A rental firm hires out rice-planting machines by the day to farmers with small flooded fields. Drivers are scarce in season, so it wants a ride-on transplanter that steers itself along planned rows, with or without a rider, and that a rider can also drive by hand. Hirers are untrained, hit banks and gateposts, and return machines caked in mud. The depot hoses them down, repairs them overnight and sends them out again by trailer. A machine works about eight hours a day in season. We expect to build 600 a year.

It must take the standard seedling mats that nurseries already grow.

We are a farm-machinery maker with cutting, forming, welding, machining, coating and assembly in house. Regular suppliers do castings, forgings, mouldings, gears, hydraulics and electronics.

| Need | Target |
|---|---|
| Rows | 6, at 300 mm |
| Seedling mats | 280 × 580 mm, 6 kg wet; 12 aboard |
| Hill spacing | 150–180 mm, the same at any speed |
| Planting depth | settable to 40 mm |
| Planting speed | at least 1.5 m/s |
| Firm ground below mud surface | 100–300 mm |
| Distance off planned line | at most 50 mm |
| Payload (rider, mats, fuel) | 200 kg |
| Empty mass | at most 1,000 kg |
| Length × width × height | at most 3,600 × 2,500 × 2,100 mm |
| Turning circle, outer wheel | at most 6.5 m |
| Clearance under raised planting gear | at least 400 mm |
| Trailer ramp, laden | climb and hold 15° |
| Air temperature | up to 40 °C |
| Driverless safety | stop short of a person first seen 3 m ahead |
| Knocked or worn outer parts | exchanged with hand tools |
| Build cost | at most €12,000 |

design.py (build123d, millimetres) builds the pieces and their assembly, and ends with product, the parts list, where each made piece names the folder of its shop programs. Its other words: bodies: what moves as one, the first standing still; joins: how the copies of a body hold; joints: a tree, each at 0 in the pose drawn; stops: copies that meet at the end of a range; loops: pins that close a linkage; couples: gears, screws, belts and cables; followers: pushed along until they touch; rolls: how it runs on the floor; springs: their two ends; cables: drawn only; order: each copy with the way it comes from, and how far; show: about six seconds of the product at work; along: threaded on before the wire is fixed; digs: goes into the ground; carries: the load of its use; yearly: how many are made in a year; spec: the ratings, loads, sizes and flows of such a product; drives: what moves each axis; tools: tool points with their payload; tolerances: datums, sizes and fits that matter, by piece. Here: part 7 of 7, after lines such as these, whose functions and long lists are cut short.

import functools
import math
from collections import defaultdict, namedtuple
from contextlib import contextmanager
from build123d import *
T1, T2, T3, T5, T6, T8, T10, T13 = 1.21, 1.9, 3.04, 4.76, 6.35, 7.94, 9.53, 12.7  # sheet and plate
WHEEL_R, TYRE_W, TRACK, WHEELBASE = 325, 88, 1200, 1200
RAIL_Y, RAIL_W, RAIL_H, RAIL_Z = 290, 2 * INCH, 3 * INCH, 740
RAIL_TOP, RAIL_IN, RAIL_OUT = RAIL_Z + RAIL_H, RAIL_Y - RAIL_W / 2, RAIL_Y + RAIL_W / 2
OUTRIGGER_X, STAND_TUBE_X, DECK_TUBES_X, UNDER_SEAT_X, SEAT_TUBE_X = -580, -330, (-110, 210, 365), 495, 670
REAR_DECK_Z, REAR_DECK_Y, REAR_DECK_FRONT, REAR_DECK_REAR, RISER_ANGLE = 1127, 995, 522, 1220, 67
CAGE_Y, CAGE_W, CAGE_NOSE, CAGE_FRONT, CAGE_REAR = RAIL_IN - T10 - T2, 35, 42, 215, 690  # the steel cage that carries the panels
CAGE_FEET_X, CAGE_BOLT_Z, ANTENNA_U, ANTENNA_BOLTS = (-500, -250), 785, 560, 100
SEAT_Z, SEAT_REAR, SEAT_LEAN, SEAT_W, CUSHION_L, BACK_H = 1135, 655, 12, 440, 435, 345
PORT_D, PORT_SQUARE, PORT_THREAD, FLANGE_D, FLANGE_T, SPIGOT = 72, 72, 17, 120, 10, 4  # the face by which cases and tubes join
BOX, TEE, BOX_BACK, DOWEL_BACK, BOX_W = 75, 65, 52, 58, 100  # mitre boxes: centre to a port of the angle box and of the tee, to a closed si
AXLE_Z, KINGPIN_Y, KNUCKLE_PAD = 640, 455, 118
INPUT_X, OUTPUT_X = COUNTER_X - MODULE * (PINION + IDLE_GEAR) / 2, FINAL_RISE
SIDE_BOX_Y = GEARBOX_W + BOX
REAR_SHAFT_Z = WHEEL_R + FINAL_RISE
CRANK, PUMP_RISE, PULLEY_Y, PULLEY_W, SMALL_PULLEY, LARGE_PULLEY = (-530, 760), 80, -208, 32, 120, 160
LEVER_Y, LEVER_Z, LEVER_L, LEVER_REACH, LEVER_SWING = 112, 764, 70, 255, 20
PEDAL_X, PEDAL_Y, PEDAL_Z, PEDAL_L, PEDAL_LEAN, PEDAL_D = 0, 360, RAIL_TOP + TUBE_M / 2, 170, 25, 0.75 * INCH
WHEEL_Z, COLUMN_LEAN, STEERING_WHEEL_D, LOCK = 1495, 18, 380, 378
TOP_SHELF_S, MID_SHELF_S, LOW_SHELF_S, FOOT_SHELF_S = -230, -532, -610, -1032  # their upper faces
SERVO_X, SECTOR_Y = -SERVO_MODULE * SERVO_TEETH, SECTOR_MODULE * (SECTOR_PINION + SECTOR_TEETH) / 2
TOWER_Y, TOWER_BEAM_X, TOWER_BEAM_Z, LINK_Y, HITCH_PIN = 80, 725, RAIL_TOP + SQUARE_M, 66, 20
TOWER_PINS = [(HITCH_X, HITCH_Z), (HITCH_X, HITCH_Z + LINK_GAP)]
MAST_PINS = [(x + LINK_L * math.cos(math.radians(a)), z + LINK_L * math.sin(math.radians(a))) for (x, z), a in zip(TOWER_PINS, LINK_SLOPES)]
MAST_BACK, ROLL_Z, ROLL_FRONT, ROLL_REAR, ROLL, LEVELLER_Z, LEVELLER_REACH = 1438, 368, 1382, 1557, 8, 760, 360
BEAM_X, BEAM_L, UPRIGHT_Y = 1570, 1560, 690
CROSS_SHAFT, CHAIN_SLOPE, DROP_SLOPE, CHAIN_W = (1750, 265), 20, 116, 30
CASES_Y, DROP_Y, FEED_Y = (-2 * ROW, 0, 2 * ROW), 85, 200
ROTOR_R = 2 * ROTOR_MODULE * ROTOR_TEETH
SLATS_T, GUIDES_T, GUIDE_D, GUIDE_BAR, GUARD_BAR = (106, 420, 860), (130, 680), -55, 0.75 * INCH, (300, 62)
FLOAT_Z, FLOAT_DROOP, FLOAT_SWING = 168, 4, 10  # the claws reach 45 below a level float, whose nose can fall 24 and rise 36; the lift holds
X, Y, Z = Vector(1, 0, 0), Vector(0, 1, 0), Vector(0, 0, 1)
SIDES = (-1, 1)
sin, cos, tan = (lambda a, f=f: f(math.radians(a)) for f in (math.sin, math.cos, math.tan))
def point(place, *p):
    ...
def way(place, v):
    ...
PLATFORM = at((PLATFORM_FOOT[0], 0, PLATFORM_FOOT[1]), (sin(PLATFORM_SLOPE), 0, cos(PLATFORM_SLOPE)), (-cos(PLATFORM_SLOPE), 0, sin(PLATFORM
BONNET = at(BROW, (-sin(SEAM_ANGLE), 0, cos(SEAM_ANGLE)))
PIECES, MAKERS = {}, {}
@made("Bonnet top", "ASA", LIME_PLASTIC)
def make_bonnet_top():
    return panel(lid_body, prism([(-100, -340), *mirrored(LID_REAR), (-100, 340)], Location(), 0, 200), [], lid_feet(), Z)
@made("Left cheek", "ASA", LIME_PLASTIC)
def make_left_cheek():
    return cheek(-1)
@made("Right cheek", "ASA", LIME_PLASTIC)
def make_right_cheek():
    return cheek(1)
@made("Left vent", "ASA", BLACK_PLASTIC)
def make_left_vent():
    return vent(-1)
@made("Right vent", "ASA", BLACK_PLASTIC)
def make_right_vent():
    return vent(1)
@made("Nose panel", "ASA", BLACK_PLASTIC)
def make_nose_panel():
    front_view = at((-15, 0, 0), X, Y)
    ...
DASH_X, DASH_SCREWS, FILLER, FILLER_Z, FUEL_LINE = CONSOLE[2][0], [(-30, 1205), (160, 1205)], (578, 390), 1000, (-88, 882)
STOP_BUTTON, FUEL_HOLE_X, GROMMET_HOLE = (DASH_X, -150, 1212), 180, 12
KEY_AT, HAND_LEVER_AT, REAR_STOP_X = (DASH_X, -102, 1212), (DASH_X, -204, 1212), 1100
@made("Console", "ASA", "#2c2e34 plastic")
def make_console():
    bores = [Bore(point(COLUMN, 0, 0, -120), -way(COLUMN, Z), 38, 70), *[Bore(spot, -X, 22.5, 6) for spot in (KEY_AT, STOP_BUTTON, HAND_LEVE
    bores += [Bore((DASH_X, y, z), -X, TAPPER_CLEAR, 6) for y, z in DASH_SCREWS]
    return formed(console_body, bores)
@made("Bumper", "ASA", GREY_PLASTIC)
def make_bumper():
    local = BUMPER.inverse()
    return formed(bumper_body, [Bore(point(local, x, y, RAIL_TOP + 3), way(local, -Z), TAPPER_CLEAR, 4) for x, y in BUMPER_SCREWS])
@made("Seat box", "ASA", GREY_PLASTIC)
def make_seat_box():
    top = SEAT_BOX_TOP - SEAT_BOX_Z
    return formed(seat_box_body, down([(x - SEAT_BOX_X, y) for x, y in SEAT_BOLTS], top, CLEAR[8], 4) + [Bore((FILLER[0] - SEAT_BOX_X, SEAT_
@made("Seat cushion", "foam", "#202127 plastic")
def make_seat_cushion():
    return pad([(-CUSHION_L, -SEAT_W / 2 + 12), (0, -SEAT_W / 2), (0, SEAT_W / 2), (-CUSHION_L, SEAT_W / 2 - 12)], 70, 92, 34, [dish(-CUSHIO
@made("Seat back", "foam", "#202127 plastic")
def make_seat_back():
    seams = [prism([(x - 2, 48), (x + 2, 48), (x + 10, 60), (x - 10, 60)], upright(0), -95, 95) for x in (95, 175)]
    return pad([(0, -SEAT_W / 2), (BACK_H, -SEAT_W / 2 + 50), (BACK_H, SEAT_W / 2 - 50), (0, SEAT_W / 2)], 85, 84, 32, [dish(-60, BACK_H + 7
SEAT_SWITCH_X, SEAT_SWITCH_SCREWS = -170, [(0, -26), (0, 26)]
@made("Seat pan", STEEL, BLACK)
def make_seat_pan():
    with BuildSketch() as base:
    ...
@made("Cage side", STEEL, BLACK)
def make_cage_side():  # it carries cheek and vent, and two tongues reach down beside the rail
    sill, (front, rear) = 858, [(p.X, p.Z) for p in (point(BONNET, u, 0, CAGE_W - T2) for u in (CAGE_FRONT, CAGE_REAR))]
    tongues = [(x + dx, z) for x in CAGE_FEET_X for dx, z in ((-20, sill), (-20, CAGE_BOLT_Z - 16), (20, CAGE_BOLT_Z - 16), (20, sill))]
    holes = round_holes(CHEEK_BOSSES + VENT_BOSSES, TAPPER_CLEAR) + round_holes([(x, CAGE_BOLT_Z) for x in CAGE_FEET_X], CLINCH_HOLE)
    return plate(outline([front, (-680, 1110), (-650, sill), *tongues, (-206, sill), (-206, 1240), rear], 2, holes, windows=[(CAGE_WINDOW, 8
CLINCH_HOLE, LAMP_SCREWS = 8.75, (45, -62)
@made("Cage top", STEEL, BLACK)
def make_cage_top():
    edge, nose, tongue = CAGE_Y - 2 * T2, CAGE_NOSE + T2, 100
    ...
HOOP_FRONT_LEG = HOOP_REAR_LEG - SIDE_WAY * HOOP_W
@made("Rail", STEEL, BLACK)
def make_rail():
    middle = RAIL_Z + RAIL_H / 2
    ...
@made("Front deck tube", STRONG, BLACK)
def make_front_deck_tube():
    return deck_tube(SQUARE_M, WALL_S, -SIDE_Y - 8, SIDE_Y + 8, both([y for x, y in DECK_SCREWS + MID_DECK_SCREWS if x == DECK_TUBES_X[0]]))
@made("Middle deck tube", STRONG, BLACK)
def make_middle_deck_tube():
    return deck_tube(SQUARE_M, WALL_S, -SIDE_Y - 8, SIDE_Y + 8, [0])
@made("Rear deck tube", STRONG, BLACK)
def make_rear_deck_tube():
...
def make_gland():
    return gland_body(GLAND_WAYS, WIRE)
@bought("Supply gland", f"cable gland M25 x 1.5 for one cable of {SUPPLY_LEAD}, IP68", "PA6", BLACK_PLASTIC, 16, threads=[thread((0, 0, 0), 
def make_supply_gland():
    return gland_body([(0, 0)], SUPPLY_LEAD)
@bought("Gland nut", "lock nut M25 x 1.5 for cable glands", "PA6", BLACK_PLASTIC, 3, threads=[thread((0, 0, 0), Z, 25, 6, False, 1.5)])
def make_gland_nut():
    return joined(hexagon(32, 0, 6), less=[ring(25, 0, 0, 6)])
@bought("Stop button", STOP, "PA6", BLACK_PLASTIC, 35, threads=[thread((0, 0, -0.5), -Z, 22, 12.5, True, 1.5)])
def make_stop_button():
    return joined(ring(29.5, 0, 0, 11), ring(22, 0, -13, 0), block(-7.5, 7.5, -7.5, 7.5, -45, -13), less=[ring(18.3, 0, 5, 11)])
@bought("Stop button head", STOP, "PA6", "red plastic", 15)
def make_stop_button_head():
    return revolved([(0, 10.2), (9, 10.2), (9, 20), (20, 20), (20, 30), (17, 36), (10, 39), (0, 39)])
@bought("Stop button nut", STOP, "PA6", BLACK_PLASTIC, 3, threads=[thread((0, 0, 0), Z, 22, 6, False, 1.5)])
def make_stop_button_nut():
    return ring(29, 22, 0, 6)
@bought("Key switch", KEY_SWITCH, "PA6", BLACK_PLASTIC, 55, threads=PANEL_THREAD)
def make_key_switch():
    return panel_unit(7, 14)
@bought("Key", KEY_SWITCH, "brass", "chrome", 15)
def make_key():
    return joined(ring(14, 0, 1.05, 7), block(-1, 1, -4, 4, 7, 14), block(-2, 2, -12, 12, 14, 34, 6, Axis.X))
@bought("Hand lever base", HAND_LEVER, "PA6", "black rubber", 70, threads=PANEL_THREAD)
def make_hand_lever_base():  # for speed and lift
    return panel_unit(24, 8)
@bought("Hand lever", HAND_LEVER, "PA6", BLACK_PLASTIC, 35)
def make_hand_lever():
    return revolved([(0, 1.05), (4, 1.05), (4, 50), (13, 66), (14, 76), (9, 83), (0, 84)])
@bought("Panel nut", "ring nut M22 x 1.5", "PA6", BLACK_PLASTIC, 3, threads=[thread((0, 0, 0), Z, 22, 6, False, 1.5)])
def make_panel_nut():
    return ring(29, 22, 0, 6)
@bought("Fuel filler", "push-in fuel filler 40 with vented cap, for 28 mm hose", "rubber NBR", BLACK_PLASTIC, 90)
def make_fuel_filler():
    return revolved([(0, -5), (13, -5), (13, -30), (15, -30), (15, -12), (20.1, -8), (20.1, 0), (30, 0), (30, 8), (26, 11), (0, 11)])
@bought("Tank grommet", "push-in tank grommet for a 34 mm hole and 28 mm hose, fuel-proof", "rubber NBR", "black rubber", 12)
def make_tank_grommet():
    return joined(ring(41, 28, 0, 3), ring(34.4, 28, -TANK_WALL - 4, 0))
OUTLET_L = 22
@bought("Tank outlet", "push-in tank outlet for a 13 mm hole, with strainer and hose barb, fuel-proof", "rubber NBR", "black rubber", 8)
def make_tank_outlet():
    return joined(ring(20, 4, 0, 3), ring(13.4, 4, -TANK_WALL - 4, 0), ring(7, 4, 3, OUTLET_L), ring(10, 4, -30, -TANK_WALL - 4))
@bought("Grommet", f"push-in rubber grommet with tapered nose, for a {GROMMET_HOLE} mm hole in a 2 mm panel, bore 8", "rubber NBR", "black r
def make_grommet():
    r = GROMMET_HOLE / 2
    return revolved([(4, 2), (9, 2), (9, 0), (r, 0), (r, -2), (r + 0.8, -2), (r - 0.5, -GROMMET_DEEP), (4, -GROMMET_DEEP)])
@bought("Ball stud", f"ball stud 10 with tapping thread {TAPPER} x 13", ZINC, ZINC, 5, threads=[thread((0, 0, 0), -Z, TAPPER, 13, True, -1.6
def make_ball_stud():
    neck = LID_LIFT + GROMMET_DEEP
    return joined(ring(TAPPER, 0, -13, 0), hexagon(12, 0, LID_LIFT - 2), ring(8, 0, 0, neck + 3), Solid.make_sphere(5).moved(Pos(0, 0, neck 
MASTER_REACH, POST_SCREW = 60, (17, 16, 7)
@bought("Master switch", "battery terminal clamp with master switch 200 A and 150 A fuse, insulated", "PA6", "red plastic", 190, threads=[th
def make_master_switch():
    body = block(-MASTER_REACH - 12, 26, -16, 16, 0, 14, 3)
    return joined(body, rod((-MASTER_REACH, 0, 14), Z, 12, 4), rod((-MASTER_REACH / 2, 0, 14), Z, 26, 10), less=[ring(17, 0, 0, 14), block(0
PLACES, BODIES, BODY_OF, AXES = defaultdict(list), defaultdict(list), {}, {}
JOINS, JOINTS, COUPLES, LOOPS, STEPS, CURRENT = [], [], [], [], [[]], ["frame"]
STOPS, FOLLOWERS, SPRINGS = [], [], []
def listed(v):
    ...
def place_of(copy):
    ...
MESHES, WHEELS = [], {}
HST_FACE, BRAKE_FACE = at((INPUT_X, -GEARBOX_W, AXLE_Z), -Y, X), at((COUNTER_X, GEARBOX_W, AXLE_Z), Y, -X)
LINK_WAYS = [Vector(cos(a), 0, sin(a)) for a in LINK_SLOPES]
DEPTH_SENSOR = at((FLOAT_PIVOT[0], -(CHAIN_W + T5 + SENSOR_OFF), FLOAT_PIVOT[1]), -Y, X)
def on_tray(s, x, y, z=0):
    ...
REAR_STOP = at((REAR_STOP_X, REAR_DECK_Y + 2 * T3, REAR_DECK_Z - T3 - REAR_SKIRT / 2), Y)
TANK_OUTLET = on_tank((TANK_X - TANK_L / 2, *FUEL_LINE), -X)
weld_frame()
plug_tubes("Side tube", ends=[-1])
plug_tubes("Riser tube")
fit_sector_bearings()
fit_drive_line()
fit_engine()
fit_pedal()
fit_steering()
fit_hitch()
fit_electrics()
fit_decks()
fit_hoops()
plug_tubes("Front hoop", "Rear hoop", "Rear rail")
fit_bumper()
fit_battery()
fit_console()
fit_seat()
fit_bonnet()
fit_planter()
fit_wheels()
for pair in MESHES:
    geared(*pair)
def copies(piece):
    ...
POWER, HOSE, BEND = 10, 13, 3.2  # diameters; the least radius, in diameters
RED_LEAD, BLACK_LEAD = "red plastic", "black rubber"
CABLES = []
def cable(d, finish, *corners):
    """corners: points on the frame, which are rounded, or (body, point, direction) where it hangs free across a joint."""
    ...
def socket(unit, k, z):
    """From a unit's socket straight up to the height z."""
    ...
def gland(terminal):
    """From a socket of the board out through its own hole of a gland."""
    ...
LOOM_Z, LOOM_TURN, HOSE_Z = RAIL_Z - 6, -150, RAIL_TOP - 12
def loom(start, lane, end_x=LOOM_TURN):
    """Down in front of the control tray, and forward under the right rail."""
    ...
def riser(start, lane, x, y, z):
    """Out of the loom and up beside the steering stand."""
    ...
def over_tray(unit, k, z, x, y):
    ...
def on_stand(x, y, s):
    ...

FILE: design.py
def lay_cables():
    plus, minus = [point(on_tray(-1, *BATTERY_AT), x, y, BATTERY[2] + 18) for x, y in ((POSTS[1][0] - MASTER_REACH, POSTS[1][1]), POSTS[0])]
    for post, y, lane, finish, end in ((plus, plus.Y, -280, RED_LEAD, (-382, -125, 890)), (minus, plus.Y - 20, -300, BLACK_LEAD, (-464, -135, 965))):
        x = LOOM_TURN + 22 - (lane + 280) * 0.7
        cable(POWER, finish, post, (post.X, post.Y, 1056), (515, y, 1056), (400, y, LOOM_Z), (400, lane, LOOM_Z), (x, lane, LOOM_Z), (x, end[1], LOOM_Z), (x - 12, end[1], 785), (-300, end[1], end[2]), end)
    for post, x, finish, ends in ((plus, 706, RED_LEAD, socket("Main relay", 0, 914)), (minus, 720, BLACK_LEAD, socket("Main relay", 4, 928))):
        cable(POWER, finish, post, (post.X, post.Y, 1044), (x, -335, 1044), (x, -335, ends[1].Z), (x, 330, ends[1].Z), *ends[::-1])
    for finish, start, end in ((RED_LEAD, 1, 2), (BLACK_LEAD, 5, 3)):
        cable(8, finish, *socket("Main relay", start, 886), *socket("Servo drive", end, 886)[::-1])
    supply = gland("supply")
    cable(SUPPLY_LEAD, BLACK_LEAD, *supply, supply[-1] + Z * 64, *socket("Main relay", 3, supply[-1].Z + 64)[::-1])
    for terminal, unit, k in (("relay", "Main relay", 2), ("servo", "Servo drive", 1)):
        start = gland(terminal)
        cable(WIRE, BLACK_LEAD, *start, Vector(start[-1].X, start[-1].Y, 882), *socket(unit, k, 882)[::-1])
    cable(WIRE, BLACK_LEAD, *socket("Navigation computer", 2, 874), *socket("Inertial unit", 0, 874)[::-1])
    cable(WIRE, BLACK_LEAD, *socket("Navigation computer", 3, 980), *socket("Stop receiver", 3, 980)[::-1])
    start = gland("computer")
    cable(WIRE, BLACK_LEAD, *start, start[-1] + Vector(22, -70, 55), *socket("Navigation computer", 1, start[-1].Z + 55)[::-1])

    coil = OUTPUT_X + BOX + 45
    cable(WIRE, BLACK_LEAD, *loom(gland("clutch"), 0, 310), (310, SIDE_BOX_Y, LOOM_Z), (coil, SIDE_BOX_Y, LOOM_Z), (coil, SIDE_BOX_Y, AXLE_Z + 43))
    motor_z, motor_y, plug = LEVER_Z + T10 + 1.5, -LUG_Y - 41, point(BRAKE_FACE, -22, 72, 30)
    cable(WIRE, BLACK_LEAD, *loom(gland("brake"), 1, 70), (70, plug.Y, LOOM_Z), (-30, plug.Y, LOOM_Z), plug + X * 35, plug)
    start = gland("speed")
    cable(WIRE, BLACK_LEAD, *start, *[(start[-1].X, y, LOOM_Z - 6) for y in (start[-1].Y, motor_y)], (-70, motor_y, LOOM_Z - 6), (-70, motor_y, motor_z - 22), ("speed lever actuator case", (-70, motor_y, motor_z), Z))
    window = on_stand(0, SECTOR_Y, MID_SHELF_S + 70)
    cable(WIRE, BLACK_LEAD, *riser(gland("angle"), 2, -205, 215, window.Z), window + Y * (215 - SECTOR_Y), window, on_stand(0, SECTOR_Y, MID_SHELF_S + 18))
    cable(WIRE, BLACK_LEAD, *riser(gland("stop"), 3, -250, 215, STOP_BUTTON[2]), (-250, *STOP_BUTTON[1:]), Vector(STOP_BUTTON) - X * 45)
    key, lever = (Vector(spot) - X * 45 for spot in (KEY_AT, HAND_LEVER_AT))
    cable(WIRE, BLACK_LEAD, *riser(gland("panel"), 5, -262, 206, key.Z + 10), (-262, key.Y, key.Z + 10), key - X * 100, key)
    cable(WIRE, BLACK_LEAD, key - X * 90, key - X * 50, lever - X * 50, lever)
    cable(WIRE, BLACK_LEAD, *loom(gland("engine"), 4), (-290, 215, LOOM_Z), (-400, 215, LOOM_Z), (-400, 150, LOOM_Z), (-400, 150, 900), (-400, 100, 940), (CRANK[0] + 66, 100, 940))
    cable(WIRE, BLACK_LEAD, (CRANK[0] - 120, 145, 915), (CRANK[0] - 120, 176, 915), (CRANK[0] - 120, 176, FAN_Z), (RADIATOR_X - 50, 176, FAN_Z))
    cable(WIRE, BLACK_LEAD, *loom(gland("lamps"), 6), (-280, 238, LOOM_Z), (-590, 238, LOOM_Z), (-652, 215, 790), (-652, 215, 1087), point(BONNET, 175, 130, LAMP_SCREWS[1]), point(BONNET, 128, 130, LAMP_SCREWS[1]))
    for s in SIDES:  # the headlamp's plug also feeds the work lamps
        back, x = Vector(HOOP_FRONT_LEG.X + WORK_LAMP_BACK, s * (HOOP_FRONT_LEG.Y + WORK_LAMP_OUT), WORK_LAMP_Z + WORK_LAMP_UP), OUTRIGGER_X + 50
        cable(WIRE, BLACK_LEAD, back, (x, back.Y, back.Z), (x, back.Y, 765), (x, s * 720, 765), (x, s * 650, RAIL_TOP + 12), (x, s * 252, RAIL_TOP + 12), (-672, s * 252, RAIL_TOP + 12), (-705, s * 170, RAIL_TOP + 12), (-705, s * 170, 1050),
              point(BONNET, 160, s * 170, LAMP_SCREWS[1]), point(BONNET, 160, 123, LAMP_SCREWS[1]), point(BONNET, 128, 123, LAMP_SCREWS[1]))
    below = point(BONNET, ANTENNA_U, 0, -45)
    cable(WIRE, BLACK_LEAD, *riser(over_tray("Navigation computer", 0, 885, 428, 372), 7, -265, 228, below.Z), below, point(BONNET, ANTENNA_U, 0, CAGE_W + T2 - ANTENNA_PLUG))
    plug = on_stand(SERVO_X, 42, TOP_SHELF_S - T8 - 150)
    cable(9, "orange plastic", *riser(over_tray("Servo drive", 0, 898, 410, 400), -1.5, -232, 238, plug.Z - 60), on_stand(-55, 238, TOP_SHELF_S - T8 - 150), on_stand(-55, 130, TOP_SHELF_S - T8 - 150), plug + Y * 40, plug)

    valve, face = sum(x for x, _ in VALVE_BOLTS) / 2, -TOWER_Y - T8 - 48
    behind = [[*start, (start[-1].X, start[-1].Y, z), (start[-1].X, y, z)] for start, z, y in ((gland("valve"), VALVE_BOLTS[0][1], face + 22), (gland("levelling"), 946, -150))]
    cable(WIRE, BLACK_LEAD, *behind[0], (valve - 92, face + 22, VALVE_BOLTS[0][1]))
    pivots, along = [Vector(x, -105, z) for x, z in (TOWER_PINS[1], MAST_PINS[1])], LINK_WAYS[1]
    motor = point(place_of("Roll actuator-1"), 110, 41, 1.5)
    cable(WIRE, BLACK_LEAD, *behind[1], ("frame", pivots[0] + Vector(-45, -45, 8), X), ("upper links", pivots[0] + along * 50, along), ("upper links", pivots[1] - along * 50, along), ("mast", pivots[1] + Vector(0, -10, -50), -Z),
          ("mast", pivots[1] + Vector(-10, -35, -170), -Y - Z), ("roll actuator case", motor - X * 45 - Z * 25, Z), ("roll actuator case", motor, X))
    branch, barrel = Vector(behind[1][-1][0], 0, behind[1][-1][2]), place_of("Lift cylinder-1")
    cable(WIRE, BLACK_LEAD, *behind[1][:-1], branch, branch + X * 55, ("frame", branch + Vector(55, 0, -130), -Z), ("cylinder", point(barrel, 55, 25, 0), -way(barrel, Y)))
    cable(WIRE, BLACK_LEAD, ("roll actuator case", motor + X * 35, X), ("levelling", motor + Vector(80, 0, -110), -Z), ("levelling", (BEAM_X - 15, motor.Y, ROLL_Z), -Z), ("levelling", (BEAM_X + 25, motor.Y + 20, BEAM_LOW - 14), X),
          ("levelling", (CROSS_SHAFT[0], -104, CROSS_SHAFT[1] + 45), X), ("levelling", point(DEPTH_SENSOR, -50, 0, 11), X), ("levelling", point(DEPTH_SENSOR, -16, 0, 11), X))
    start, back = gland("rear stop"), point(REAR_STOP, 0, 0, -45)
    cable(WIRE, BLACK_LEAD, *start, (start[-1].X, start[-1].Y, 960), *socket("Stop receiver", 0, 960)[::-1])
    start = socket("Stop receiver", 2, 1068)
    cable(WIRE, BLACK_LEAD, *start, (back.X, start[-1].Y, 1068), back - Y * 60, back)
    start, seat = socket("Stop receiver", 1, 1056), Vector(SEAT_REAR + SEAT_SWITCH_X + 18, 0, SEAT_Z - 17)
    cable(WIRE, BLACK_LEAD, *start, (700, start[-1].Y, 1056), (700, 0, 1056), (700, 0, seat.Z), seat)
    radar, horn = point(RADAR_FACE, -50, -20, 15), point(RADAR_FACE, -35, -HORN_DROP, -T5 - 19)
    cable(WIRE, BLACK_LEAD, (-265, 228, LOOM_Z + 25), (-265, 228, LOOM_Z - 8), (-690, 228, LOOM_Z - 8), (radar.X, 228, radar.Z), radar)  # a branch of the antenna's cable
    cable(WIRE, BLACK_LEAD, (-660, 228, LOOM_Z - 8), (horn.X, 228, horn.Z), horn)
    first, second = [Vector(PEDAL_X - 17, PEDAL_SWITCH_Y + y, PEDAL_SWITCH_Z) for y in (9, 21)]
    bypass = point(HST_FACE, *BYPASS_AT) + X * BYPASS_L
    cable(WIRE, BLACK_LEAD, first, (-45, first.Y, first.Z), (-45, -60, first.Z), (-45, -130, motor_z - 22), (-70, motor_y, motor_z - 22))
    cable(WIRE, BLACK_LEAD, second, (-80, second.Y, second.Z), (-80, bypass.Y, second.Z), (-80, bypass.Y, bypass.Z), bypass)
    fan = Vector(COOLER_X - 49, COOLER_Y[1] + 34, COOLER_Z)
    for post, z, off, finish in ((plus, 1066, 6, RED_LEAD), (minus, 1056, -6, BLACK_LEAD)):
        x = COOLER_X - COOLER_W / 2 - 34 + off
        cable(5, finish, post, (post.X, post.Y, z), (x, post.Y, z), (x, fan.Y, z), (x, fan.Y, fan.Z + off), fan + Z * off)
    start, coils = gland("side clutches"), [Vector(WHEELBASE - FLANGE_D / 2, s * (REAR_FACES[s] + SIDE_CLUTCH_L / 2), REAR_SHAFT_Z) for s in SIDES]
    fork = coils[1] + Vector(-40, 60)
    cable(WIRE, BLACK_LEAD, *start, (start[-1].X, start[-1].Y, 925), (900, start[-1].Y, 925), (900, RAIL_OUT + 30, LOOM_Z), (1000, RAIL_Y, LOOM_Z), (fork.X, RAIL_Y, LOOM_Z), (fork.X, RAIL_Y, fork.Z), coils[1] - X * 40, coils[1])
    cable(WIRE, BLACK_LEAD, fork, (1050, -60, 540), (1050, coils[0].Y, 540), coils[0] - X * 40, coils[0])


# Oil: the service pump draws 14.4 l/min from the tank. The divider gives the steering booster 6 l/min at 70 bar at most, which return to the tank, as does the transmission's case drain.
def lay_hoses():
    cable(28, BLACK_LEAD, (*FILLER, REAR_DECK_Z + T3 - 30), (*FILLER, FILLER_Z), (FILLER[0], TANK_W / 2 - TANK_WALL, FILLER_Z))
    y, z = FUEL_LINE
    cable(7, BLACK_LEAD, point(TANK_OUTLET, 0, 0, OUTLET_L), (FUEL_HOLE_X, y, z), (FUEL_HOLE_X, y, HOSE_Z), (-175, y, HOSE_Z), (-300, y, 940), (CRANK[0] + 66, y, 940))
    cable(32, "stainless steel", EXHAUST_OUT, (*EXHAUST_OUT[:2], 805), (EXHAUST_X, EXHAUST_OUT[1], SILENCER_AT[1]), (EXHAUST_X, SILENCER_AT[0] + 62, SILENCER_AT[1]))  # a flexible corrugated pipe
    for engine, tank in (((-570, 135, 1100), (-600, CORE_Y[0], 1180)), ((-592, 150, 835), (-600, CORE_Y[0], 880))):
        cable(28, BLACK_LEAD, engine, tank)
    boost = lambda y, x: [on_stand(-46, y, MID_SHELF_S + 78), (x, y, on_stand(-46, y, MID_SHELF_S + 78).Z - (x - on_stand(-46, y, MID_SHELF_S + 78).X) * tan(COLUMN_LEAN)), (x, y, HOSE_Z)]
    valve, face, (_, high) = sum(x for x, _ in VALVE_BOLTS) / 2, -TOWER_Y - T8 - 48, VALVE_BOLTS[0]
    steer, lift = [point(HST_FACE * DIVIDER_ON_HST, x, 32, 22) for x in (20, -20)]
    core, inlet = sum(COOLER_Y) / 2, COOLER_X - COOLER_W / 2
    cable(HOSE, BLACK_LEAD, *boost(-14, -298), (steer.X, -14, steer.Z), steer)
    cable(HOSE, BLACK_LEAD, *boost(14, -284), (320, 14, HOSE_Z), (460, -170, 746), (OIL_X[0], -170, 746))
    cable(HOSE, BLACK_LEAD, lift, (lift.X, 40, lift.Z), (lift.X, 40, HOSE_Z), (480, 40, HOSE_Z), (640, face - 45, HOSE_Z), (valve, face - 45, HOSE_Z), (valve, face - 45, high - 12), (valve, face, high - 12))
    cable(HOSE, BLACK_LEAD, (valve, face, high + 12), (valve, core, high + 12), (inlet, core, high + 12))
    cable(HOSE, BLACK_LEAD, (inlet, core, 795), (valve, core, 795), (valve, -220, 700), (OIL_X[1], -220, 700))
    cable(HOSE, BLACK_LEAD, (INPUT_X + HST_REAR, -136, 715), (OIL_X[0], -136, 715))
    cable(19, BLACK_LEAD, (OIL_X[0], -215, OIL_FLOOR + 18), (420, -215, OIL_FLOOR + 18), (280, -215, 700), (0, -215, 700), (-90, -160, 700), (INPUT_X + HST_REAR, -160, 700))
    release = point(BRAKE_FACE, 22, 72, 30)
    cable(8, BLACK_LEAD, (-190, -100, STAY_Z), (-190, -100, 790), (-190, release.Y, 790), (-190, release.Y, release.Z), release)
    barrel = place_of("Lift cylinder-1")
    for x, port in zip((valve - 4, valve + 24), CYLINDER_PORTS):
        cable(10, BLACK_LEAD, (x, face + 20, high - 28), ("frame", (x, face + 20, high - 90), -Z), ("cylinder", point(barrel, port, 75, 35), Y), ("cylinder", point(barrel, port, 38, 0), -way(barrel, Y)))


lay_cables()
lay_hoses()


if __name__ == "__main__":
    assembly = Compound(children=[
        *copies("Bonnet top"),  # Bonnet top
        *copies("Left cheek"),  # Left cheek
        *copies("Right cheek"),  # Right cheek
        *copies("Left vent"),  # Left vent
        *copies("Right vent"),  # Right vent
        *copies("Nose panel"),  # Nose panel
        *copies("Console"),  # Console
        *copies("Bumper"),  # Bumper
        *copies("Seat box"),  # Seat box
        *copies("Seat cushion"),  # Seat cushion
        *copies("Seat back"),  # Seat back
        *copies("Seat pan"),  # Seat pan
        *copies("Cage side"),  # Cage side
        *copies("Cage top"),  # Cage top
        *copies("Rail"),  # Rail
        *copies("Front deck tube"),  # Front deck tube
        *copies("Middle deck tube"),  # Middle deck tube
        *copies("Rear deck tube"),  # Rear deck tube
        *copies("Stand tube"),  # Stand tube
        *copies("Outrigger"),  # Outrigger
        *copies("Seat tube"),  # Seat tube
        *copies("Tower beam"),  # Tower beam
        *copies("Beam foot"),  # Beam foot
        *copies("Upper front tube"),  # Upper front tube
        *copies("Upper middle tube"),  # Upper middle tube
        *copies("Upper rear tube"),  # Upper rear tube
        *copies("Deck bearer"),  # Deck bearer
        *copies("Post"),  # Post
        *copies("Engine tube"),  # Engine tube
        *copies("Hanger sleeve"),  # Hanger sleeve
        *copies("Cage sleeve"),  # Cage sleeve
        *copies("Mount sleeve"),  # Mount sleeve
        *copies("Loom hook"),  # Loom hook
        *copies("Nose beam"),  # Nose beam
        *copies("Radar bracket"),  # Radar bracket
        *copies("Cradle plate"),  # Cradle plate
        *copies("Belt guard"),  # Belt guard
        *copies("Side tube"),  # Side tube
        *copies("Riser tube"),  # Riser tube
        *copies("Step"),  # Step
        *copies("Step tread"),  # Step tread
        *copies("Front hoop"),  # Front hoop
        *copies("Gusset"),  # Gusset
        *copies("Hoop bracket"),  # Hoop bracket
        *copies("Rear hoop"),  # Rear hoop
        *copies("Hoop stay"),  # Hoop stay
        *copies("Hoop bar"),  # Hoop bar
        *copies("Lamp lug"),  # Lamp lug
        *copies("Rear rail"),  # Rear rail
        *copies("Marker rod"),  # Marker rod
        *copies("Marker tip"),  # Marker tip
        *copies("Left deck"),  # Left deck
        *copies("Right deck"),  # Right deck
        *copies("Middle deck"),  # Middle deck
        *copies("Deck nosing"),  # Deck nosing
        *copies("Rear deck"),  # Rear deck
        *copies("Seat bridge"),  # Seat bridge
        *copies("Seat spacer"),  # Seat spacer
        *copies("Fuel tank"),  # Fuel tank
        *copies("Tank strap"),  # Tank strap
        *copies("Cage pad"),  # Cage pad
        *copies("Lug"),  # Lug
        *copies("Left gearbox half"),  # Left gearbox half
        *copies("Right gearbox half"),  # Right gearbox half
        *copies("Angle box"),  # Angle box
        *copies("Tee box"),  # Tee box
        *copies("Knuckle"),  # Knuckle
        *copies("Rear case"),  # Rear case
        *copies("Rear cover"),  # Rear cover
        *copies("Knuckle cover"),  # Knuckle cover
        *copies("Final case"),  # Final case
        *copies("Final cover"),  # Final cover
        *copies("Pinion"),  # Pinion
        *copies("Gear"),  # Gear
        *copies("Ring gear"),  # Ring gear
        *copies("Final gear"),  # Final gear
        *copies("Final pinion"),  # Final pinion
        *copies("Counter spacer"),  # Counter spacer
        *copies("Short output spacer"),  # Short output spacer
        *copies("Long output spacer"),  # Long output spacer
        *copies("Wheel spacer"),  # Wheel spacer
        *copies("Final spacer"),  # Final spacer
        *copies("Countershaft"),  # Countershaft
        *copies("Output shaft"),  # Output shaft
        *copies("Half shaft"),  # Half shaft
        *copies("Leg shaft"),  # Leg shaft
        *copies("Propeller shaft"),  # Propeller shaft
        *copies("Crown shaft"),  # Crown shaft
        *copies("Left rear shaft"),  # Left rear shaft
        *copies("Right rear shaft"),  # Right rear shaft
        *copies("Wheel shaft"),  # Wheel shaft
        *copies("Flange"),  # Flange
        *copies("Dowelled flange"),  # Dowelled flange
        *copies("Pilot ring"),  # Pilot ring
        *copies("Distance ring"),  # Distance ring
        *copies("Input carrier"),  # Input carrier
        *copies("Front axle tube"),  # Front axle tube
        *copies("Propeller tube"),  # Propeller tube
        *copies("Left axle tube"),  # Left axle tube
        *copies("Right axle tube"),  # Right axle tube
        *copies("Front hanger"),  # Front hanger
        *copies("Rear hanger"),  # Rear hanger
        *copies("Kingpin sleeve"),  # Kingpin sleeve
        *copies("Kingpin"),  # Kingpin
        *copies("Steering arm"),  # Steering arm
        *copies("Hub washer"),  # Hub washer
        *copies("Servo washer"),  # Servo washer
        *copies("End washer"),  # End washer
        *copies("Hub"),  # Hub
        *copies("Spider"),  # Spider
        *copies("Rim half"),  # Rim half
        *copies("Tyre"),  # Tyre
        *copies("Engine pulley"),  # Engine pulley
        *copies("Pump pulley"),  # Pump pulley
        *copies("Lever"),  # Lever
        *copies("Pedal"),  # Pedal
        *copies("Pedal sleeve"),  # Pedal sleeve
        *copies("Pedal crank"),  # Pedal crank
        *copies("Switch bracket"),  # Switch bracket
        *copies("Brake link"),  # Brake link
        *copies("Stand spine"),  # Stand spine
        *copies("Stand cheek"),  # Stand cheek
        *copies("Top shelf"),  # Top shelf
        *copies("Middle shelf"),  # Middle shelf
        *copies("Low shelf"),  # Low shelf
        *copies("Foot shelf"),  # Foot shelf
        *copies("Shelf gusset"),  # Shelf gusset
        *copies("Dash bracket"),  # Dash bracket
        *copies("Sector"),  # Sector
        *copies("Sector shaft"),  # Sector shaft
        *copies("Sector sleeve"),  # Sector sleeve
        *copies("Sector spacer"),  # Sector spacer
        *copies("Steering pinion"),  # Steering pinion
        *copies("Column"),  # Column
        *copies("Column gear"),  # Column gear
        *copies("Servo gear"),  # Servo gear
        *copies("Column sleeve"),  # Column sleeve
        *copies("Pitman arm"),  # Pitman arm
        *copies("Left tie rod"),  # Left tie rod
        *copies("Right tie rod"),  # Right tie rod
        *copies("Tower plate"),  # Tower plate
        *copies("Link"),  # Link
        *copies("Link brace"),  # Link brace
        *copies("Hitch pin"),  # Hitch pin
        *copies("Pin spacer"),  # Pin spacer
        *copies("Mast plate"),  # Mast plate
        *copies("Roll plate"),  # Roll plate
        *copies("Mast tie"),  # Mast tie
        *copies("Eye cheek"),  # Eye cheek
        *copies("Roll tube"),  # Roll tube
        *copies("Roll pin"),  # Roll pin
        *copies("Roll washer"),  # Roll washer
        *copies("Beam"),  # Beam
        *copies("Case bracket"),  # Case bracket
        *copies("Drop bracket"),  # Drop bracket
        *copies("Feed plate"),  # Feed plate
        *copies("Left upright"),  # Left upright
        *copies("Right upright"),  # Right upright
        *copies("Upright brace"),  # Upright brace
        *copies("Leveller lug"),  # Leveller lug
        *copies("Rail stay"),  # Rail stay
        *copies("Guide rail"),  # Guide rail
        *copies("Ledge"),  # Ledge
        *copies("Rail tab"),  # Rail tab
        *copies("Chain case half"),  # Chain case half
        *copies("Drop case half"),  # Drop case half
        *copies("Case cap"),  # Case cap
        *copies("Cross shaft"),  # Cross shaft
        *copies("Feed shaft"),  # Feed shaft
        *copies("Rotor shaft"),  # Rotor shaft
        *copies("Rotor spacer"),  # Rotor spacer
        *copies("Rotor case"),  # Rotor case
        *copies("Rotor cover"),  # Rotor cover
        *copies("Sun gear"),  # Sun gear
        *copies("Rotor gear"),  # Rotor gear
        *copies("Arm shaft"),  # Arm shaft
        *copies("Seal track"),  # Seal track
        *copies("Push cam"),  # Push cam
        *copies("Left planting arm"),  # Left planting arm
        *copies("Right planting arm"),  # Right planting arm
        *copies("Push rod"),  # Push rod
        *copies("Push spring"),  # Push spring
        *copies("Pusher"),  # Pusher
        *copies("Claw"),  # Claw
        *copies("Slat"),  # Slat
        *copies("Left platform side"),  # Left platform side
        *copies("Right platform side"),  # Right platform side
        *copies("Lower saddle"),  # Lower saddle
        *copies("Upper saddle"),  # Upper saddle
        *copies("Guide bar"),  # Guide bar
        *copies("Mat bar"),  # Mat bar
        *copies("Mat holder"),  # Mat holder
        *copies("Star shaft"),  # Star shaft
        *copies("Star stub"),  # Star stub
        *copies("Star wheel"),  # Star wheel
        *copies("Feed collar"),  # Feed collar
        *copies("Feed track"),  # Feed track
        *copies("Return bar"),  # Return bar
        *copies("Lane"),  # Lane
        *copies("Lane extension"),  # Lane extension
        *copies("Shuttle bracket"),  # Shuttle bracket
        *copies("Float"),  # Float
        *copies("Float leg"),  # Float leg
        *copies("Float shoe"),  # Float shoe
        *copies("Nose guide"),  # Nose guide
        *copies("Pivot collar"),  # Pivot collar
        *copies("Sensor bracket"),  # Sensor bracket
        *copies("Battery tray"),  # Battery tray
        *copies("Control tray"),  # Control tray
        *copies("Battery clamp"),  # Battery clamp
        *copies("Control board"),  # Control board
        *copies("Roll bush"),  # Roll bush
        *copies("Jam nut"),  # Jam nut
        *copies("Ball spacer"),  # Ball spacer
        *copies("Clinch nut"),  # Clinch nut
        *copies("Rivet nut"),  # Rivet nut
        *copies("Oil plug"),  # Oil plug
        *copies("Sensor magnet"),  # Sensor magnet
        *copies("Pedal pad"),  # Pedal pad
        *copies("Hub seal"),  # Hub seal
        *copies("Rotor seal"),  # Rotor seal
        *copies("Arm seal"),  # Arm seal
        *copies("Rod gland"),  # Rod gland
        *copies("Rod buffer"),  # Rod buffer
        *copies("Flush rivet"),  # Flush rivet
        *copies("Rod end"),  # Rod end
        *copies("Rod end ball"),  # Rod end ball
        *copies("Mitre gear"),  # Mitre gear
        *copies("Through mitre gear"),  # Through mitre gear
        *copies("Stub mitre gear"),  # Stub mitre gear
        *copies("Input mitre gear"),  # Input mitre gear
        *copies("Bevel pinion"),  # Bevel pinion
        *copies("Crown wheel"),  # Crown wheel
        *copies("Rear crown wheel"),  # Rear crown wheel
        *copies("Driving sprocket"),  # Driving sprocket
        *copies("Drop sprocket"),  # Drop sprocket
        *copies("Driven sprocket"),  # Driven sprocket
        *copies("Chain"),  # Chain
        *copies("Drop chain"),  # Drop chain
        *copies("Chain tensioner"),  # Chain tensioner
        *copies("V-belt"),  # V-belt
        *copies("Tensioner"),  # Tensioner
        *copies("Tensioner roller"),  # Tensioner roller
        *copies("Engine"),  # Engine
        *copies("Crankshaft"),  # Crankshaft
        *copies("Engine mount"),  # Engine mount
        *copies("Engine stay"),  # Engine stay
        *copies("Radiator"),  # Radiator
        *copies("Radiator seal"),  # Radiator seal
        *copies("Silencer"),  # Silencer
        *copies("Transmission"),  # Transmission
        *copies("Pump shaft"),  # Pump shaft
        *copies("Motor shaft"),  # Motor shaft
        *copies("Swash plate shaft"),  # Swash plate shaft
        *copies("Flow divider"),  # Flow divider
        *copies("Oil cooler"),  # Oil cooler
        *copies("Oil tank"),  # Oil tank
        *copies("Brake"),  # Brake
        *copies("Brake hub"),  # Brake hub
        *copies("Brake cam"),  # Brake cam
        *copies("Differential"),  # Differential
        *copies("Side clutch"),  # Side clutch
        *copies("Side clutch input"),  # Side clutch input
        *copies("Side clutch output"),  # Side clutch output
        *copies("PTO clutch"),  # PTO clutch
        *copies("Clutch input hub"),  # Clutch input hub
        *copies("Clutch output shaft"),  # Clutch output shaft
        *copies("Cardan yoke"),  # Cardan yoke
        *copies("Cardan cross"),  # Cardan cross
        *copies("Cardan tube"),  # Cardan tube
        *copies("Cardan shaft"),  # Cardan shaft
        *copies("Inner cardan guard"),  # Inner cardan guard
        *copies("Outer cardan guard"),  # Outer cardan guard
        *copies("Shuttle screw"),  # Shuttle screw
        *copies("Shuttle nut"),  # Shuttle nut
        *copies("Flange unit"),  # Flange unit
        *copies("Flange unit ring"),  # Flange unit ring
        *copies("Steering servo"),  # Steering servo
        *copies("Servo shaft"),  # Servo shaft
        *copies("Booster"),  # Booster
        *copies("Booster rotor"),  # Booster rotor
        *copies("Angle sensor"),  # Angle sensor
        *copies("Steering wheel"),  # Steering wheel
        *copies("Lever actuator"),  # Lever actuator
        *copies("Lever actuator rod"),  # Lever actuator rod
        *copies("Roll actuator"),  # Roll actuator
        *copies("Roll actuator rod"),  # Roll actuator rod
        *copies("Lift cylinder"),  # Lift cylinder
        *copies("Piston rod"),  # Piston rod
        *copies("Lift valve"),  # Lift valve
        *copies("Headlamp bar"),  # Headlamp bar
        *copies("Work lamp"),  # Work lamp
        *copies("Antenna"),  # Antenna
        *copies("Battery"),  # Battery
        *copies("Navigation computer"),  # Navigation computer
        *copies("Servo drive"),  # Servo drive
        *copies("Inertial unit"),  # Inertial unit
        *copies("Main relay"),  # Main relay
        *copies("Stop receiver"),  # Stop receiver
        *copies("Radar"),  # Radar
        *copies("Horn"),  # Horn
        *copies("Pedal switch"),  # Pedal switch
        *copies("Seat switch"),  # Seat switch
        *copies("Control box"),  # Control box
        *copies("Control lid"),  # Control lid
        *copies("Gland"),  # Gland
        *copies("Supply gland"),  # Supply gland
        *copies("Gland nut"),  # Gland nut
        *copies("Stop button"),  # Stop button
        *copies("Stop button head"),  # Stop button head
        *copies("Stop button nut"),  # Stop button nut
        *copies("Key switch"),  # Key switch
        *copies("Key"),  # Key
        *copies("Hand lever base"),  # Hand lever base
        *copies("Hand lever"),  # Hand lever
        *copies("Panel nut"),  # Panel nut
        *copies("Fuel filler"),  # Fuel filler
        *copies("Tank grommet"),  # Tank grommet
        *copies("Tank outlet"),  # Tank outlet
        *copies("Grommet"),  # Grommet
        *copies("Ball stud"),  # Ball stud
        *copies("Master switch"),  # Master switch
        *copies("Weld nut M5"),  # Weld nut M5
        *copies("Grooved pin 3x24"),  # Grooved pin 3x24
        *copies("Tube plug 38"),  # Tube plug 38
        *copies("Tube plug 32"),  # Tube plug 32
        *copies("Wheel bearing outer ring"),  # Wheel bearing outer ring
        *copies("Wheel bearing inner ring"),  # Wheel bearing inner ring
        *copies("Bush 20x24x16"),  # Bush 20x24x16
        *copies("Bevel bearing outer ring"),  # Bevel bearing outer ring
        *copies("Bevel bearing inner ring"),  # Bevel bearing inner ring
        *copies("Screw M8x30"),  # Screw M8x30
        *copies("Small bearing outer ring"),  # Small bearing outer ring
        *copies("Small bearing inner ring"),  # Small bearing inner ring
        *copies("Shim pack 26"),  # Shim pack 26
        *copies("Screw M8x25"),  # Screw M8x25
        *copies("Grooved pin 8x20"),  # Grooved pin 8x20
        *copies("Screw M8x35"),  # Screw M8x35
        *copies("Gear bearing outer ring"),  # Gear bearing outer ring
        *copies("Gear bearing inner ring"),  # Gear bearing inner ring
        *copies("Bolt M8x20"),  # Bolt M8x20
        *copies("Screw M6x25"),  # Screw M6x25
        *copies("Screw M8x100"),  # Screw M8x100
        *copies("Screw M8x80"),  # Screw M8x80
        *copies("Dowel 12x28"),  # Dowel 12x28
        *copies("Bolt M10x25"),  # Bolt M10x25
        *copies("Shim pack 35"),  # Shim pack 35
        *copies("Kingpin bearing outer ring"),  # Kingpin bearing outer ring
        *copies("Kingpin bearing inner ring"),  # Kingpin bearing inner ring
        *copies("Circlip 40"),  # Circlip 40
        *copies("Bolt M12x80"),  # Bolt M12x80
        *copies("Lock nut M12"),  # Lock nut M12
        *copies("Bolt M10x20"),  # Bolt M10x20
        *copies("Bolt M8x60"),  # Bolt M8x60
        *copies("Lock nut M8"),  # Lock nut M8
        *copies("Bolt M8x35"),  # Bolt M8x35
        *copies("Bolt M8x10"),  # Bolt M8x10
        *copies("Screw M6x12"),  # Screw M6x12
        *copies("Bolt M8x16"),  # Bolt M8x16
        *copies("Shoulder screw 8x30"),  # Shoulder screw 8x30
        *copies("Grooved pin 6x36"),  # Grooved pin 6x36
        *copies("Screw M5x12"),  # Screw M5x12
        *copies("Shoulder screw 8x10"),  # Shoulder screw 8x10
        *copies("Screw M4x12"),  # Screw M4x12
        *copies("Screw M8x20"),  # Screw M8x20
        *copies("Grooved pin 8x40"),  # Grooved pin 8x40
        *copies("Screw M5x16"),  # Screw M5x16
        *copies("Bush 35x39x12"),  # Bush 35x39x12
        *copies("Bolt M12x45"),  # Bolt M12x45
        *copies("Bush 20x25x12"),  # Bush 20x25x12
        *copies("Circlip 20"),  # Circlip 20
        *copies("Screw M6x55"),  # Screw M6x55
        *copies("Screw M5x10"),  # Screw M5x10
        *copies("Pan screw M3x6"),  # Pan screw M3x6
        *copies("Tapping screw 4.8x13"),  # Tapping screw 4.8x13
        *copies("Tube plug 25"),  # Tube plug 25
        *copies("Tube plug 22"),  # Tube plug 22
        *copies("Pan screw M5x12"),  # Pan screw M5x12
        *copies("Pan screw M5x10"),  # Pan screw M5x10
        *copies("Tapping screw 4.8x16"),  # Tapping screw 4.8x16
        *copies("Weld nut M8"),  # Weld nut M8
        *copies("Bolt M6x70"),  # Bolt M6x70
        *copies("Circlip 35"),  # Circlip 35
        *copies("Bolt M10x35"),  # Bolt M10x35
        *copies("Lock nut M10"),  # Lock nut M10
        *copies("Quill bearing outer ring"),  # Quill bearing outer ring
        *copies("Quill bearing inner ring"),  # Quill bearing inner ring
        *copies("Dowel 6x26"),  # Dowel 6x26
        *copies("Screw M6x20"),  # Screw M6x20
        *copies("Screw M6x16"),  # Screw M6x16
        *copies("Bush 16x20x40"),  # Bush 16x20x40
        *copies("Grooved pin 5x30"),  # Grooved pin 5x30
        *copies("Dowel 10x40"),  # Dowel 10x40
        *copies("Dowel 10x24"),  # Dowel 10x24
        *copies("Dowel 8x16"),  # Dowel 8x16
        *copies("Bush 19x23x12"),  # Bush 19x23x12
        *copies("One-way bearing outer ring"),  # One-way bearing outer ring
        *copies("One-way bearing inner ring"),  # One-way bearing inner ring
        *copies("Dowel 8x32"),  # Dowel 8x32
        *copies("Shoulder screw 8x35"),  # Shoulder screw 8x35
    ])

product = {
    "name": "Autonomous six-row rice transplanter",
    "yearly": 600,
    "pieces": PIECES,
    "bodies": {"frame": BODIES["frame"], **BODIES},
    "joins": JOINS,
    "joints": JOINTS,
    "stops": STOPS,
    "followers": FOLLOWERS,
    "springs": SPRINGS,
    "couples": COUPLES,
    "loops": LOOPS,
    "drives": [
        {"joint": "crank", "by": ["Engine-1", "Crankshaft-1"], "rated": 48, "peak": 55, "speed": 19200},
        # The transmission's motor is a drive of its own; its oil comes from the pump, as the speed lever sets it
        {"joint": "travel", "by": ["Transmission-1", "Motor shaft-1"], "rated": 52, "peak": 80, "speed": 13150, "brake": True},
        {"joint": "steering", "by": ["Steering servo-1", "Servo shaft-1"], "rated": 38, "peak": 100, "speed": 600},
        {"joint": "speed lever", "by": ["Lever actuator-1", "Lever actuator rod-1"], "rated": 32, "peak": 35, "speed": 14, "brake": True},
        {"joint": "hitch", "by": ["Lift cylinder-1", "Piston rod-1"], "rated": 2400, "peak": 2500, "speed": 25, "brake": True},
        {"joint": "levelling", "by": ["Roll actuator-1", "Roll actuator rod-1"], "rated": 570, "peak": 580, "speed": 3.6, "brake": True}],
    "tools": [{"on": "Slat-2", "at": listed(point(PLATFORM, SLATS_T[1], 0, 0)), "payload_kg": 72}],  # twelve wet mats
    "rolls": {"along": [-1, 0, 0], "wheels": [[name, f"Tyre-{k + 1}"] for k, name in enumerate(WHEELS)], "driven_by": "left rear wheel"},
    "cables": CABLES,
    "order": STEPS[0],
    "show": [
        {"move": {"hitch": 28, "steering": 300}, "seconds": 1.5},
        {"move": {"hitch": 0, "levelling": 4, "steering": 0}, "seconds": 1.2},
        {"move": {"hitch": -10, "levelling": 1, "speed lever": 15, **{f"float {k + 1}": FLOAT_DROOP for k in range(len(CASES_Y))}}, "seconds": 1.2},
        {"move": {"travel": 8000, "crank": 1440, "hitch": -11, "levelling": 0}, "seconds": 3, "steady": True},
        {"move": {"speed lever": 0, "brake lever": 18}, "seconds": 0.5}],
    "tolerances": {  # both idler axles stand in a rotor's cover, and enter its case together
        "Rotor cover": {"features": [{"at": [x, y, COVER_BOSS / 2], "position": AXLE_POSITION} for x, y in on_rotor(ROTOR_R / 2)]},
        "Rotor case": {"features": [{"at": [x, y, ROTOR_FLOOR], "position": AXLE_POSITION} for x, y in on_rotor(ROTOR_R / 2)]}},
    "carries": [{"on": ["Seat cushion-1"], "newtons": 1000}],
    "digs": [copy for copy in BODY_OF if copy.startswith("Claw")],
    "spec": {"grams": 830000, "volts": 12}}
